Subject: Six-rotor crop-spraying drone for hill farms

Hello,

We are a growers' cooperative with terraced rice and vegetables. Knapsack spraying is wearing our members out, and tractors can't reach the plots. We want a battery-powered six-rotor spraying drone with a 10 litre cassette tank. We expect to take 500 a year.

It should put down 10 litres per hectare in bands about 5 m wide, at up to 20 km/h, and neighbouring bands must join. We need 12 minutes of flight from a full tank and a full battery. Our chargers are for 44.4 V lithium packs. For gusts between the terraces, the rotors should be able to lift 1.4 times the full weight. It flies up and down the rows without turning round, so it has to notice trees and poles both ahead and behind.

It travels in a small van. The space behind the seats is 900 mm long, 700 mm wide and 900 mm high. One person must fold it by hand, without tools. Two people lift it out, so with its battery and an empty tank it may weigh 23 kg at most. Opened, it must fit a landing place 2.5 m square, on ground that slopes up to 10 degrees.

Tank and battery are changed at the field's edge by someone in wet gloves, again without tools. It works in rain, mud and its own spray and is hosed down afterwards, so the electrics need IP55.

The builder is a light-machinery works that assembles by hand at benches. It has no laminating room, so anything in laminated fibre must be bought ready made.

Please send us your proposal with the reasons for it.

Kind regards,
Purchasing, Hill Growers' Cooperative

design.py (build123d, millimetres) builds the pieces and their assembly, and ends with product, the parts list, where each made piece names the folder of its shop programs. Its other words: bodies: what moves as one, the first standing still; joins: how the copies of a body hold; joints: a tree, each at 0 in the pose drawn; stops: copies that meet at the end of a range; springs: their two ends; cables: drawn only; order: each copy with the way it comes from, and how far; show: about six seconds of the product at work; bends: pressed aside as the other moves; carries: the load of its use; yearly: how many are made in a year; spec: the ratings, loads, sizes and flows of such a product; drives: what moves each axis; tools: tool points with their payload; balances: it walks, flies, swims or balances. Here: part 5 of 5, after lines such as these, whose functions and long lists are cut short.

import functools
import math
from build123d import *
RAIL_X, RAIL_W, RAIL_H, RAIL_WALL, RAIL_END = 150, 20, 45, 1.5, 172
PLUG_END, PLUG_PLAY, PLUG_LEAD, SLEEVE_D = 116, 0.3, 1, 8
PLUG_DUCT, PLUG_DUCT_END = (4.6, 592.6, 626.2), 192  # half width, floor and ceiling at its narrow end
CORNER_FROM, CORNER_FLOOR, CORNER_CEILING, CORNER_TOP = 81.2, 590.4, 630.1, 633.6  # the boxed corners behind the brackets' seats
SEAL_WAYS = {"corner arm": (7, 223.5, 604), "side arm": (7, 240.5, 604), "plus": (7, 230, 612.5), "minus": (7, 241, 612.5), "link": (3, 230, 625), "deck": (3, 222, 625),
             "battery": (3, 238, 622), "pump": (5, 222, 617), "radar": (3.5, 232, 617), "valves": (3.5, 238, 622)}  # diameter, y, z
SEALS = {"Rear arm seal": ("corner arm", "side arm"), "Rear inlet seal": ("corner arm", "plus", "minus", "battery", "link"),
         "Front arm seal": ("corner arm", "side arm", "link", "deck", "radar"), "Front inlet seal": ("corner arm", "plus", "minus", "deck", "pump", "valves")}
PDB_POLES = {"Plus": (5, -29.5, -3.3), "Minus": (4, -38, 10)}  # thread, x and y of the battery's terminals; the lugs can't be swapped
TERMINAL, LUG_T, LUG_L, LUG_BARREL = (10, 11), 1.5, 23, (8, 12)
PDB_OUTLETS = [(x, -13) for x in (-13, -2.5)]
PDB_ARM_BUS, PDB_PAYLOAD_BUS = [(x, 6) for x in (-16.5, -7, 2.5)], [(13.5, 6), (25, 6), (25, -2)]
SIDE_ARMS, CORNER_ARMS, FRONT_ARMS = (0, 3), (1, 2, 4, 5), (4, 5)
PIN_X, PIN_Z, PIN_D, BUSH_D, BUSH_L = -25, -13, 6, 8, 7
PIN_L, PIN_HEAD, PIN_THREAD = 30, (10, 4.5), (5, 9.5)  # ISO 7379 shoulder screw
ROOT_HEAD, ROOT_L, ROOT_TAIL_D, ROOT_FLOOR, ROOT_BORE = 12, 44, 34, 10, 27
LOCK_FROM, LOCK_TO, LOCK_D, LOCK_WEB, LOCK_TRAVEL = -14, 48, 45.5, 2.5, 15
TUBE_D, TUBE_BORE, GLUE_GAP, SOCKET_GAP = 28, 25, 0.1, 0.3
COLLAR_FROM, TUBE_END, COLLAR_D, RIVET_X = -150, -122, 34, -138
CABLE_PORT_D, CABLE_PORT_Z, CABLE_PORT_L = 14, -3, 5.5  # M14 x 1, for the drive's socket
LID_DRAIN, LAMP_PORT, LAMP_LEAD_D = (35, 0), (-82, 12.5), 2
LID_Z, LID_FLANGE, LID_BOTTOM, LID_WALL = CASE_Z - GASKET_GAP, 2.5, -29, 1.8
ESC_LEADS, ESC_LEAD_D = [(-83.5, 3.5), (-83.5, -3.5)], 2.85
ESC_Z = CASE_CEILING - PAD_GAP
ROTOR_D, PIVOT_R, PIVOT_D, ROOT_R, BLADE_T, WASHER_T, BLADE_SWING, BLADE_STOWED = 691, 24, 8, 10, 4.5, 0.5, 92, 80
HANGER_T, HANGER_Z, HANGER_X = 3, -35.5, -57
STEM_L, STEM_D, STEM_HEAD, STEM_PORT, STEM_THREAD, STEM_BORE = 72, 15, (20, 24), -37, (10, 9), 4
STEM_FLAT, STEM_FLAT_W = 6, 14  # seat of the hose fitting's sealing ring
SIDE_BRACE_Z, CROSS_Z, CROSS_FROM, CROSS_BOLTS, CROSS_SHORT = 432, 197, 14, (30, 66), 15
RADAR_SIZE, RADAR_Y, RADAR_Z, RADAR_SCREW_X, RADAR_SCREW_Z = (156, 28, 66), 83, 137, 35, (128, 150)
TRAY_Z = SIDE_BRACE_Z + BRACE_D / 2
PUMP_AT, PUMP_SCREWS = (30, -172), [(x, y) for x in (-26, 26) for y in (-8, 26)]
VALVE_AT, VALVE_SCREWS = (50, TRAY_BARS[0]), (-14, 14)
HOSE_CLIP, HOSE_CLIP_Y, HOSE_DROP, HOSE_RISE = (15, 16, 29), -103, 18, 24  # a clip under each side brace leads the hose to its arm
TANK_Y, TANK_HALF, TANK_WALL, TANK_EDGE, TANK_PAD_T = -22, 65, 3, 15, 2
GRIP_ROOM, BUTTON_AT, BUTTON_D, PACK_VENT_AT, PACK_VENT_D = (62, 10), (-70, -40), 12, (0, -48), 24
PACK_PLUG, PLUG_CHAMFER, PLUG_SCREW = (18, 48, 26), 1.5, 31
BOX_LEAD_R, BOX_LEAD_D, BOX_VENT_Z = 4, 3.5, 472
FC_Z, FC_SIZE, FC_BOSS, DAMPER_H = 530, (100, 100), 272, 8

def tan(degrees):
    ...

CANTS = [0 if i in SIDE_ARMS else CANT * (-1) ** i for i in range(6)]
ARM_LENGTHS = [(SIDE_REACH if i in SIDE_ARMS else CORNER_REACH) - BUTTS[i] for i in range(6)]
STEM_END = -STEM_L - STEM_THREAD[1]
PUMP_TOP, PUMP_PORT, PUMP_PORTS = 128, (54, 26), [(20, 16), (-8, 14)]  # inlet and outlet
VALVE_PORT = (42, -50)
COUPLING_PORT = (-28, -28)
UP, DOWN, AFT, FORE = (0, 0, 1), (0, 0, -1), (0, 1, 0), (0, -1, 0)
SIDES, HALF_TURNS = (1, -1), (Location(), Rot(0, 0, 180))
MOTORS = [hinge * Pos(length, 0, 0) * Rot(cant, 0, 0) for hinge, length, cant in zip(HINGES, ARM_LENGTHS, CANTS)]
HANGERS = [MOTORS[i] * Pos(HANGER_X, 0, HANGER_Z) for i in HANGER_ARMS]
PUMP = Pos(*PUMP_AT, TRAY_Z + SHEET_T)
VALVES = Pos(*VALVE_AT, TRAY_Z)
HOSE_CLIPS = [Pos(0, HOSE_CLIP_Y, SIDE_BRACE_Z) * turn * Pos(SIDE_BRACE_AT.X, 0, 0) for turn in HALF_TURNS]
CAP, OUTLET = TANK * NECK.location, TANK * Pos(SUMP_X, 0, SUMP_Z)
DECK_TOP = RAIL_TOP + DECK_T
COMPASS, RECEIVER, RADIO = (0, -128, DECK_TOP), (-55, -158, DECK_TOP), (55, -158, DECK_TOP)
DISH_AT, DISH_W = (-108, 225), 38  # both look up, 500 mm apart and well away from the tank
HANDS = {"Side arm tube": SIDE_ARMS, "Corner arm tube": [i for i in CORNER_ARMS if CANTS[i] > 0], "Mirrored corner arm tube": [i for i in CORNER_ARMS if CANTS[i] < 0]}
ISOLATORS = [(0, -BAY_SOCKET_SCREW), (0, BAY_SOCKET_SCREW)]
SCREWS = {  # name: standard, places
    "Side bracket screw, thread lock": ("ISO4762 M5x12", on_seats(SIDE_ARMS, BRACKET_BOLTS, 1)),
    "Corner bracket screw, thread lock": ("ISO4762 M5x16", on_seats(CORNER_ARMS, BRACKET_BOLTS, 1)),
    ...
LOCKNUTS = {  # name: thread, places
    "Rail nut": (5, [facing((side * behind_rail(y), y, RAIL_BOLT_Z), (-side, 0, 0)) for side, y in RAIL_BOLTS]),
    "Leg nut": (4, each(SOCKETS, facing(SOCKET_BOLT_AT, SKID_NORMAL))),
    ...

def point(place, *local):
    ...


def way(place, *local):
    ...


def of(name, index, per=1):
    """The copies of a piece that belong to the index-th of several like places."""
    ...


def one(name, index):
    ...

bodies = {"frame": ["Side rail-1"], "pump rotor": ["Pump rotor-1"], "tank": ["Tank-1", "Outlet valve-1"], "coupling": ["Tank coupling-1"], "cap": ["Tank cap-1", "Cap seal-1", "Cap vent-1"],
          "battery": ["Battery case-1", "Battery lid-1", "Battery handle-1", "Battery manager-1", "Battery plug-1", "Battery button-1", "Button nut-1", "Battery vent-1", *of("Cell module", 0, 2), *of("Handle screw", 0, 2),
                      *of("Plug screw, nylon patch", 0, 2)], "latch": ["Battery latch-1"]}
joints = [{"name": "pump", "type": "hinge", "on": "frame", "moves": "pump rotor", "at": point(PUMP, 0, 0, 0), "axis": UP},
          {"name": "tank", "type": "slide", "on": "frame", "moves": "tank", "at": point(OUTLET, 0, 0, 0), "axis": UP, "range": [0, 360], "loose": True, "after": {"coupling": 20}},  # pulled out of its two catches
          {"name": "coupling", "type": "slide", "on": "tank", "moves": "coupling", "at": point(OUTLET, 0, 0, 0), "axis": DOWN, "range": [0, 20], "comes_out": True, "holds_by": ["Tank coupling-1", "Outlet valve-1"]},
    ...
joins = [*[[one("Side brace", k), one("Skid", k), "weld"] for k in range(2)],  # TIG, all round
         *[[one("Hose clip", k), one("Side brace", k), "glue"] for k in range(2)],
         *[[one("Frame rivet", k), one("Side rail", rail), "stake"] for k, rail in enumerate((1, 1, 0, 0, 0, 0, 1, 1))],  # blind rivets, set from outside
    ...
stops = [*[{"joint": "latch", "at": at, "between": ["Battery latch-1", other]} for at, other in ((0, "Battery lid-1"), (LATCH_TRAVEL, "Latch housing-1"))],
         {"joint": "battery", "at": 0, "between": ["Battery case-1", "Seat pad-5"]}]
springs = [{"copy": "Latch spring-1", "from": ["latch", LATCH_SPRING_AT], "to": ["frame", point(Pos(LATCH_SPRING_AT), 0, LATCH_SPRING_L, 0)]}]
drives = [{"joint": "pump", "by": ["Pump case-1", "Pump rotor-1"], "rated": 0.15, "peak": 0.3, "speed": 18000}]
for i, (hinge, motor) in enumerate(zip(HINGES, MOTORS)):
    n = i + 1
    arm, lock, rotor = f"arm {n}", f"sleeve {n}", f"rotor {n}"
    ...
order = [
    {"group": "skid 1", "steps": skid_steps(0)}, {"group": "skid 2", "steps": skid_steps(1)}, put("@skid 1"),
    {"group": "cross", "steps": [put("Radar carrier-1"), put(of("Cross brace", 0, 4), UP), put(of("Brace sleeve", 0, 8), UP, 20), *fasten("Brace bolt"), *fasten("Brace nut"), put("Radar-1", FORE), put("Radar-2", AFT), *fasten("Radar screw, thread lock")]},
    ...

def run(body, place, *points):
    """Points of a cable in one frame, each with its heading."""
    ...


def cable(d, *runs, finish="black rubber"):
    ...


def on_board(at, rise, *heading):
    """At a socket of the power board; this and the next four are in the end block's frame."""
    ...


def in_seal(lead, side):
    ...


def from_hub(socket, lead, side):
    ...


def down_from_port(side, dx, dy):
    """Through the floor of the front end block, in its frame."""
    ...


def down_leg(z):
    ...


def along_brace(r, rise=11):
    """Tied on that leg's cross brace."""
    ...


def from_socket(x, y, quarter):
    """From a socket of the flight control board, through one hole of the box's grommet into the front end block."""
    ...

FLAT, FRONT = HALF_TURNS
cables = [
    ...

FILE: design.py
    cable(2, run("frame", FLAT, (DISH_AT[0] - DISH_W / 2, DISH_AT[1] - 10, CORNER_TOP + 6, -1, -0.3, 0), (-147, 205, 634, -0.4, -0.6, -1), (-RAIL_X, PLUG_DUCT_END - 2, 622.5, 0, -1, -0.2), (-RAIL_X, PLUG_END, 622, *FORE)),
          run("frame", FRONT, (RAIL_X, PLUG_END, 622, *AFT), (RAIL_X, PLUG_DUCT_END - 2, 622.5, 0, 1, 0.2), (147, 205, 634, -0.5, 0.5, 1), (125, 203, 640, -1, -0.2, 0)), run("frame", FLAT, (RECEIVER[0] - 14, RECEIVER[1] - 20, DECK_TOP + 8, *AFT))),
    cable(5, run("frame", FRONT, on_board(PDB_OUTLETS[0], 14, -1, 0, 0.6), in_seal("pump", -1), *down_from_port(-1, 0, -3)), run("frame", FLAT, (PUMP_AT[0] + 33, PUMP_AT[1] - 14, 545, -1, 0.4, 0))),
    cable(BOX_LEAD_D, run("frame", FLAT, *from_socket(26, -45, 0)), run("frame", FRONT, (-24, 240, 622, -1, 0, 0), in_seal("valves", -1), *down_from_port(-1, -3, 3)),
          run("frame", FLAT, (84, -214, 500, *DOWN), (88, -214, 428, *DOWN), (VALVE_AT[0] + 22, VALVE_AT[1], 416, -1, 0.3, 0))),
    cable(3.5, run("frame", FRONT, *from_hub(PDB_PAYLOAD_BUS[1], "radar", 1), *down_from_port(1, -3, -3)), run("frame", FLAT, down_leg(510), down_leg(410), down_leg(238), along_brace(320, 13.5), along_brace(280), along_brace(160),
                   (-45, -100, CROSS_Z + 12, 1, 0, 0), (-6, -RADAR_Y - 7, RADAR_Z + 42, *DOWN))),
    cable(3.5, run("frame", FLAT, (6, -RADAR_Y - 7, RADAR_Z + 42, 0, 0.3, 1), (3, -40, CROSS_Z + 13, *AFT), (0, 40, CROSS_Z + 13, *AFT), (0, RADAR_Y + 7, RADAR_Z + 42, 0, 0.3, -1))),
    *[cable(LAMP_LEAD_D, run(f"arm {i + 1}", MOTORS[i], (ESC_LEADS[0][0], LAMP_PORT[1], ESC_Z - 6.5, *DOWN), *[(*LAMP_PORT, z, *DOWN) for z in (LID_BOTTOM + 4, LID_BOTTOM - 2)],
                             (HANGER_X - 16, 6, HANGER_Z - 7, 1, -0.4, 0)))
      for i in FRONT_ARMS],
    # Hoses: suction, pump to flow meter, and one to each nozzle
    cable(12, run("coupling", OUTLET, (COUPLING_PORT[0], 0, COUPLING_PORT[1], -1, 0, 0)), run("frame", FLAT, (-25, -80, 345, -0.7, -0.6, 0.5), (-64, -148, 420, *UP)), run("frame", PUMP, (-PUMP_PORT[0], PUMP_PORTS[0][0], PUMP_PORT[1], 1, 0, 0)), finish="white plastic"),
    cable(8, run("frame", PUMP, (-PUMP_PORT[0], PUMP_PORTS[1][0], PUMP_PORT[1], -1, 0, 0)), run("frame", FLAT, (-50, -176, 444, *DOWN), (VALVE_AT[0] - 32, VALVE_AT[1], TRAY_Z - 18, 1, 0, 0)), finish="white plastic"),
    *[cable(8, run("frame", VALVES, (s * VALVE_PORT[0], 0, VALVE_PORT[1], s, 0, 0)), run("frame", HOSE_CLIPS[k], *[(x, 0, x * tan(HOSE_RISE) - HOSE_DROP, 1, 0, tan(HOSE_RISE)) for x in (-9, 9)]),
            run(f"arm {i + 1}", FLAT, (s * 426, -40, 519, s, 0.23, 0.22)),
            run(f"arm {i + 1}", HANGERS[k], (-STEM_FLAT - 12, 0, STEM_PORT, 1, 0, 0)), finish="white plastic") for k, (s, i) in enumerate(zip(SIDES, SIDE_ARMS))]]


def made(material, finish, **more):
    return {"material": material, "finish": finish, **more}


def unit(name, finish, material, grams, **more):
    return {"bought": name, "finish": finish, "material": material, "grams": grams, **more}


def thread(d, pitch, start, end, male=False):
    return {"male": male, "d": d, "pitch": pitch, "from": list(start), "to": list(end)}


BLACK, BLUE, ANODISED = "#242426 plastic", "#a9c4f0 plastic", "#1e1e20 anodised"
NYLON = made("PA6-GF30", BLACK)
ALLOY, SHEET, BOARD = made("aluminium 6061-T6", ANODISED), made("aluminium 5052-H32", ANODISED), made("FR4", "green plastic")
SPONGE = made("foam", "black rubber")  # closed-cell silicone

STAINLESS, SILICONE, LEAF = made("stainless steel 303", "stainless steel"), made("silicone", "black rubber"), made("stainless spring steel 301", "stainless steel", flexible=True)
MOTOR = "frameless brushless outer-rotor motor 8118, 36 slots 42 poles, 44.4 V 1600 W, sensorless"
COUPLING = "self-closing quick coupling with thumb latch and FKM seals: spin-weld plug with strainer, elbow socket for 12 mm hose"
PUMP_UNIT = "brushless motor with driver and diaphragm pump head, 44.4 V 60 W, 5 l/min"
MADE = {
    "Side rail": made("aluminium 6063-T6", ANODISED), "End block": NYLON, "Rail sleeve": made("aluminium 6061-T6", "aluminium"), "Front deck": SHEET, "Cross member": SHEET, "Seat pad": made("rubber EPDM", "black rubber"),
    "Skid": ALLOY, "Side brace": ALLOY, "Leg socket": made("aluminium 6063-T6", ANODISED), "Cross brace": ALLOY, "Brace sleeve": made("aluminium 6061-T6", "aluminium"), "Left clamp half": NYLON, "Right clamp half": NYLON, "Radar carrier": SHEET, "Pump tray": SHEET,
    "Battery guide": NYLON, "Guide sleeve": STAINLESS, "Battery latch": made("aluminium 6063-T6", ANODISED), "Latch housing": NYLON, "Latch spring": made("stainless steel 304", "stainless steel"),
    "Tank catch": LEAF, "Tank saddle": NYLON, "Battery tray": SHEET, "Power board": BOARD, "End block gasket": SPONGE, "End block lid": SHEET,
    "Control box": made("PA6-GF30", "#2a2b27 plastic"), "Control box lid": made("PA6-GF30", "#2a2b27 plastic"), "Box gasket": SPONGE, "Lamp lens": made("PC", "#b9bcbe plastic"), "Flight control board": BOARD, "Lamp board": BOARD,
    "Front cover": made("ASA", BLUE), "Rear cover": made("ASA", BLUE),
    "Tank": made("HDPE", "#e6e8ec plastic"), "Tank cap": made("PP", BLACK), "Cap seal": made("rubber FKM", "black rubber"),
    "Battery case": made("PC-ABS V0", BLACK), "Battery lid": made("PC-ABS V0", BLUE), "Battery handle": made("PC-ABS V0", BLUE),
    "Side hinge bracket": NYLON, "Corner hinge bracket": NYLON, "Nut plate": made("aluminium 6061-T6", "aluminium"), "Side bracket sleeve": STAINLESS, "Corner bracket sleeve": STAINLESS,
    "Arm root": NYLON, "Lock sleeve": NYLON, "Lock spring": made("stainless steel 304", "stainless steel"), "Stop ring": ALLOY,
    "Motor carrier": NYLON, "Cheek dowel": STAINLESS, "Driver case": made("aluminium A380", "#26272b paint"), "Motor driver board": BOARD, "Driver gasket": SILICONE, "Driver lid": NYLON,
    "Thermal pad": made("silicone", "grey rubber"),  # tacky ceramic-filled gap pad of 3 W/mK
    "Outer spacer": made("aluminium 6061-T6", "aluminium"), "Inner spacer": made("aluminium 6061-T6", "aluminium"), "Motor shaft": STAINLESS, "Motor bell": ALLOY, "Rotor hub": made("aluminium 7075-T6", ANODISED), "Hub plate": made("aluminium 7075-T6", ANODISED),
    "Blade bush": STAINLESS, "Arm hanger": SHEET, "Nozzle stem": made("aluminium 6061-T6", ANODISED)}
MADE["Nozzle stem"]["threads"] = [thread(STEM_THREAD[0], 1, (0, 0, -STEM_L - 2), (0, 0, STEM_END), True)]
BOUGHT = {
    **{name: {"bought": standard, "finish": "blackened steel" if name == "Cover screw, nylon patch" else "stainless steel", "material": "stainless steel 304"} for name, (standard, _) in SCREWS.items()},
    **{name: {"bought": f"ISO10511 M{d}", "finish": "stainless steel", "material": "stainless steel 304"} for name, (d, _) in LOCKNUTS.items()},
    "Hinge washer": unit("washer 5.3 x 14 x 1", "stainless steel", "stainless steel 304", 1),
    "Hinge pin": unit(f"shoulder screw ISO 7379 {PIN_D} x {PIN_L}, M5", "stainless steel", "stainless steel 304", 10, threads=[thread(PIN_THREAD[0], 0.8, (0, 0, -PIN_L), (0, 0, -PIN_L - PIN_THREAD[1]), True)]),
    "Disc spring stack": unit("six disc springs DIN 2093 A 12.5 x 6.2 x 0.7, three pairs in series, free height 5.1, 1320 N at 4.4", "stainless steel", "stainless spring steel 301", 3),
    "Hinge shim": unit("shim washer 6.2 x 14 x 1", "stainless steel", "stainless steel 304", 1), "Drag washer": unit("fibre friction washer 8.1 x 15 x 0.6, ground", "brown plastic", "phenolic laminate", 0.1),
    "Preload wave spring": unit("bearing preload wave spring 19.5 x 23.6, free height 3.2, 100 N at 1.5", "stainless steel", "stainless spring steel 301", 0.6),
    "Snap ring": unit("snap ring SB 24 for a bore", "stainless steel", "stainless spring steel 301", 1, flexible=True),
    "Antenna nut": {"bought": "ISO4035 M6"}, "Button nut": {"bought": "ISO4035 M12x0.75"}, "Damper insert": {"bought": "INSERT M3x4"},
    "Bearing outer ring": {"bought": "BEARING 6901"}, "Bearing inner ring": {"bought": "BEARING 6901"},
    "Wave spring": unit("single-turn wave spring 8.4 x 15, free height 1.9, 50 N at 0.7", "stainless steel", "stainless spring steel 301", 0.3),
    "Shaft washer": unit("washer DIN 9021 M5", "stainless steel", "stainless steel 304", 1.5), "Friction washer": unit("nylon shim washer 8.2 x 18 x 0.5", "white plastic", "PA6", 0.1),
    "Hinge bush": unit("plain bearing bush 6 x 8 x 7", "grey plastic", "acetal (POM)", 0.2),
    **{f"Rotor blade {hand}": unit(f"folding carbon fibre blade for a {ROTOR_D} mm rotor, {hand}, for an {PIVOT_D} mm bush, 45 N at 4200 rpm, paired within 0.1 g", "#333336 plastic", "carbon fibre", 34) for hand in ("CCW", "CW")},
    **{name: unit(f"blind rivet 3.2 x {kind}", "stainless steel", "stainless steel 304", grams, set=True) for name, kind, grams in (
        ("Carrier rivet", "10, sealed", 0.7), ("Saddle rivet", "10, sealed", 0.7), ("Root rivet", "10, sealed, countersunk", 0.6), ("Frame rivet", "8, sealed", 0.6), ("Catch rivet", "8, sealed", 0.6),
        ("Side plate rivet", "12, open end", 0.8), ("Corner plate rivet", "14, open end", 0.9))},
    **{name: unit(f"carbon fibre tube {TUBE_D} x {TUBE_BORE}, cut to {ARM_LENGTHS[i] + TUBE_END - ROOT_FLOOR} and drilled for a cant of {CANTS[i]} degrees", "#33312f plastic", "carbon fibre", 62 if i in SIDE_ARMS else 43) for name, (i, _) in HANDS.items()},
    "Motor stator": unit(MOTOR, "copper", "copper", 315), "Motor rotor": unit(MOTOR, "#34353b paint", "steel", 136),
    "Drive socket": unit("keyed panel socket M14 x 1 with O-ring and tails, two poles of 40 A and three signal pins, IP67", BLACK, "PBT-GF30 V0", 8, threads=[thread(CABLE_PORT_D, 1, (0, 0, 0), (0, 0, -CABLE_PORT_L - 1), True)]),
    "Drive plug": unit("keyed push-on plug, moulded on the arm's cable, two poles of 40 A and three signal pins, IP67", "black rubber", "TPU", 9),
    "Phase seal": unit("single-wire seal for a 3.6 mm lead in a 6 mm bore, IP67", "red rubber", "silicone", 0.2), "Bore cap": unit("sealing end cap 24 x 4", "black rubber", "rubber NBR", 1.5),
    "Driver drain": unit("push-in duckbill drain and breather 6 mm, short", "black rubber", "rubber EPDM", 0.4), "Driver blanking plug": unit("sealing plug 6 mm", "black rubber", "rubber EPDM", 0.3),
    "Lamp grommet": unit("sealing grommet 6 mm for a round 2 mm cable, IP67", "black rubber", "rubber EPDM", 0.3), "Harness grommet": unit("rubber grommet 20 x 16", "black rubber", "rubber EPDM", 1),
    **{f"{name} terminal": unit(f"tinned brass power terminal 10 x 10, sixteen pins, M{d}, 180 A", "silver", "brass C360", 8, threads=[thread(d, pitch, (0, 0, TERMINAL[1]), (0, 0, 1))])
       for (name, (d, _, _)), pitch in zip(PDB_POLES.items(), (0.8, 0.7))},
    **{f"{name} lug": unit(f"tinned copper crimp lug for 8 AWG, M{d}, with sleeved barrel", "silver", "copper", 4) for name, (d, _, _) in PDB_POLES.items()},
    **{name: unit(f"slit cable entry seal 31 x 35, IP65, for cables of {', '.join(str(SEAL_WAYS[lead][0]) for lead in leads)} mm", "black rubber", "rubber EPDM", 6) for name, leads in SEALS.items()},
    "Well drain": unit("push-in duckbill drain and breather 6 mm", "black rubber", "rubber EPDM", 0.4), "Battery vent": unit("push-in membrane vent 24 mm, IP67, that bursts open at 0.1 bar", "black rubber", "rubber EPDM", 3),
    "Small blanking plug": unit("sealing plug 4.5 mm", "black rubber", "rubber EPDM", 0.2), "Large blanking plug": unit("sealing plug 16 mm", "black rubber", "rubber EPDM", 2),
    "Socket isolator": unit("isolator grommet 7 mm with flanged steel sleeve for M3, floats 1 mm", "black rubber", "rubber EPDM", 0.6),
    "Key post": unit("hexagon spacer M4 x 30", "stainless steel", "stainless steel 304", 9, threads=[thread(4, 0.7, (0, 0, 0), (0, 0, 10))]),
    "Box grommet": unit("sealing grommet 16 mm for four 3.5 mm cables, IP67", "black rubber", "rubber EPDM", 2), "Box vent": unit("push-in membrane vent 6 mm, IP67", "black rubber", "rubber EPDM", 0.3),
    "Edge strip": unit("self-adhesive edge strip 6 x 1.5, cut to 85", "black rubber", "rubber EPDM", 0.9),
    "Sealing washer": unit("bonded seal M4, 4.1 x 7 x 1, with NBR lip", "stainless steel", "stainless steel 304", 0.2),
    # Four dampers hold the 60 g board at 20 Hz, well under the rotors' 52 Hz and the blades' 103 Hz.
    "Damper": unit("silicone gel vibration damper 8 x 8, M3, 0.25 N/mm in shear", "grey rubber", "silicone", 1.5, threads=[thread(3, 0.5, (0, 0, 0), (0, 0, -3.5), True), thread(3, 0.5, (0, 0, DAMPER_H), (0, 0, DAMPER_H - 4))]),
    "Radar": unit("millimetre-wave obstacle radar, 12 V 3 W, CAN", "#38393c plastic", "PBT-GF30", 170,
                  threads=[thread(4, 0.7, (x, 0, z - RADAR_Z), (x, -9, z - RADAR_Z)) for x in (-RADAR_SCREW_X, RADAR_SCREW_X) for z in RADAR_SCREW_Z]),
    "Pump case": unit(PUMP_UNIT, BLACK, "PP-GF30", 330, threads=[thread(4, 0.7, (x, y, 0), (x, y, 10)) for x, y in PUMP_SCREWS]), "Pump rotor": unit(PUMP_UNIT, "steel", "stainless steel 304", 90),
    "Spray valves": unit("flow meter with two solenoid valves, 12 V 4 W", BLACK, "PP-GF30", 95, threads=[thread(4, 0.7, (x, 0, 0), (x, 0, -10)) for x in VALVE_SCREWS]),
    "Outlet valve": unit(COUPLING, "white plastic", "HDPE", 9), "Tank coupling": unit(COUPLING, "white plastic", "PP", 14),
    "Cap vent": unit("push-in duckbill breather 6 mm", "black rubber", "rubber FKM", 0.5),
    "Spray nozzle": unit("flat-fan nozzle with anti-drip valve and sealing ring, M10 x 1", BLACK, "acetal (POM)", 32, threads=[thread(STEM_THREAD[0], 1, (0, 0, 0), (0, 0, -10))]),
    "Hose clip": unit("self-adhesive nylon clip for an 8 mm hose on a 16 mm tube", "#d6cfae plastic", "PA6", 3),
    "Hose fitting": unit("hose fitting M5 with sealing ring, for 8 mm hose", BLACK, "acetal (POM)", 2, threads=[thread(5, 0.8, (0, 0, 0), (0, 0, -4), True)]),
    "Arm lamp": unit("LED position lamp 12 V 1 W, with brass M5 bush", "white plastic", "PC", 14, threads=[thread(5, 0.8, (0, 0, 0), (0, 0, -10))]),
    "Stub antenna": unit("stub antenna 2.4 GHz, M6 stud", BLACK, "TPU", 11, threads=[thread(6, 1, (0, 0, 0), (0, 0, -8), True)]),
    "Satellite antenna": unit("dual-band GNSS patch antenna", BLACK, "ABS", 30), "Compass": unit("three-axis magnetometer, 12 V 0.3 W, CAN", BLACK, "ABS", 12),
    "RTK receiver": unit("RTK GNSS receiver, 12 V 1.5 W, CAN", BLACK, "ABS", 40), "Radio module": unit("2.4 GHz radio link, 12 V 3 W, CAN", BLACK, "ABS", 40),
    "Cell module": unit("lithium-ion pouch cell module 22.2 V 18 Ah, 400 Wh, 15 C, with balance lead and thermistors", "silver", "aluminium 5052-H32", 2450),
    "Battery manager": unit("battery management and protection unit 12S 250 A, with balancer, precharge and fuse", BLACK, "PC V0", 280),
    "Battery button": unit("sealed push button 12 mm with lamp and O-ring, IP67", BLACK, "PC", 6, threads=[thread(BUTTON_D, 0.75, (0, 0, 0), (0, 0, -11), True)]),
    "Battery plug": unit("blade connector 250 A with signal pins, plug", "#d9a520 plastic", "PBT-GF30 V0", 55, threads=[thread(3, 0.5, (0, y, 0), (0, y, -4.6)) for y in (-PLUG_SCREW, PLUG_SCREW)]),
    "Battery socket": unit("blade connector 250 A with signal pins, socket", "#d9a520 plastic", "PBT-GF30 V0", 70, threads=[thread(3, 0.5, (x, y, 0), (x, y, 6)) for x, y in ISOLATORS])}

spin = lambda turns: {**{f"rotor {i + 1}": 360 * turns * (-1) ** i for i in range(6)}, "pump": 360 * turns}
for_all = lambda name, value: {f"{name} {i + 1}": value for i in range(6)}
swing = lambda angle: {f"blade {i + 1}{k}": angle * s for i in range(6) for k, s in (("a", 1), ("b", -1))}

product = {
    "name": "Agricultural spraying hexacopter drone",
    "yearly": 500,
    "pieces": {**{name: {"folder": name.lower().replace(" ", "_"), **words} for name, words in MADE.items()}, **BOUGHT},
    "bodies": bodies,
    "joins": joins,
    "joints": joints,
    "stops": stops,
    "springs": springs,
    "bends": [[catch, "Tank-1"] for catch in of("Tank catch", 0, 2)],
    "drives": drives,
    "tools": [{"on": "Tank-1", "at": [0, TANK_Y, 560], "payload_kg": 10}],
    "balances": True,
    "cables": cables,
    "order": order,
    "show": [{"move": spin(2), "seconds": 1, "steady": True}, {"move": {**swing(BLADE_STOWED), **for_all("lock", LOCK_TRAVEL)}, "seconds": 0.7}, {"move": for_all("fold", 88), "seconds": 1.2},
             {"move": for_all("fold", 0), "seconds": 1.2}, {"move": {**swing(0), **for_all("lock", 0)}, "seconds": 0.6}],
    "carries": [{"on": ["Tank-1"], "newtons": 100}],
    # The mass is an estimate: with battery, without liquid.
    "spec": {"grams": 18700, "size": [None, None, 786], "volts": 44.4, "watts": 3850, "ip": 55, "run_hours": 0.2, "use": "outdoor, wet", "rpm": 3100,
             "loads": [{"on": one("Rotor hub", i), "newtons": 90, "way": way(MOTORS[i], *UP)} for i in range(2)],  # peak thrust on a side and a corner arm
             "flows": [{"of": "water", "bar": 3, "in": point(HANGERS[k], -STEM_FLAT - 10, 0, STEM_PORT), "out": point(HANGERS[k], 0, 0, -STEM_L - 70), "bore": 1} for k in range(2)]}}
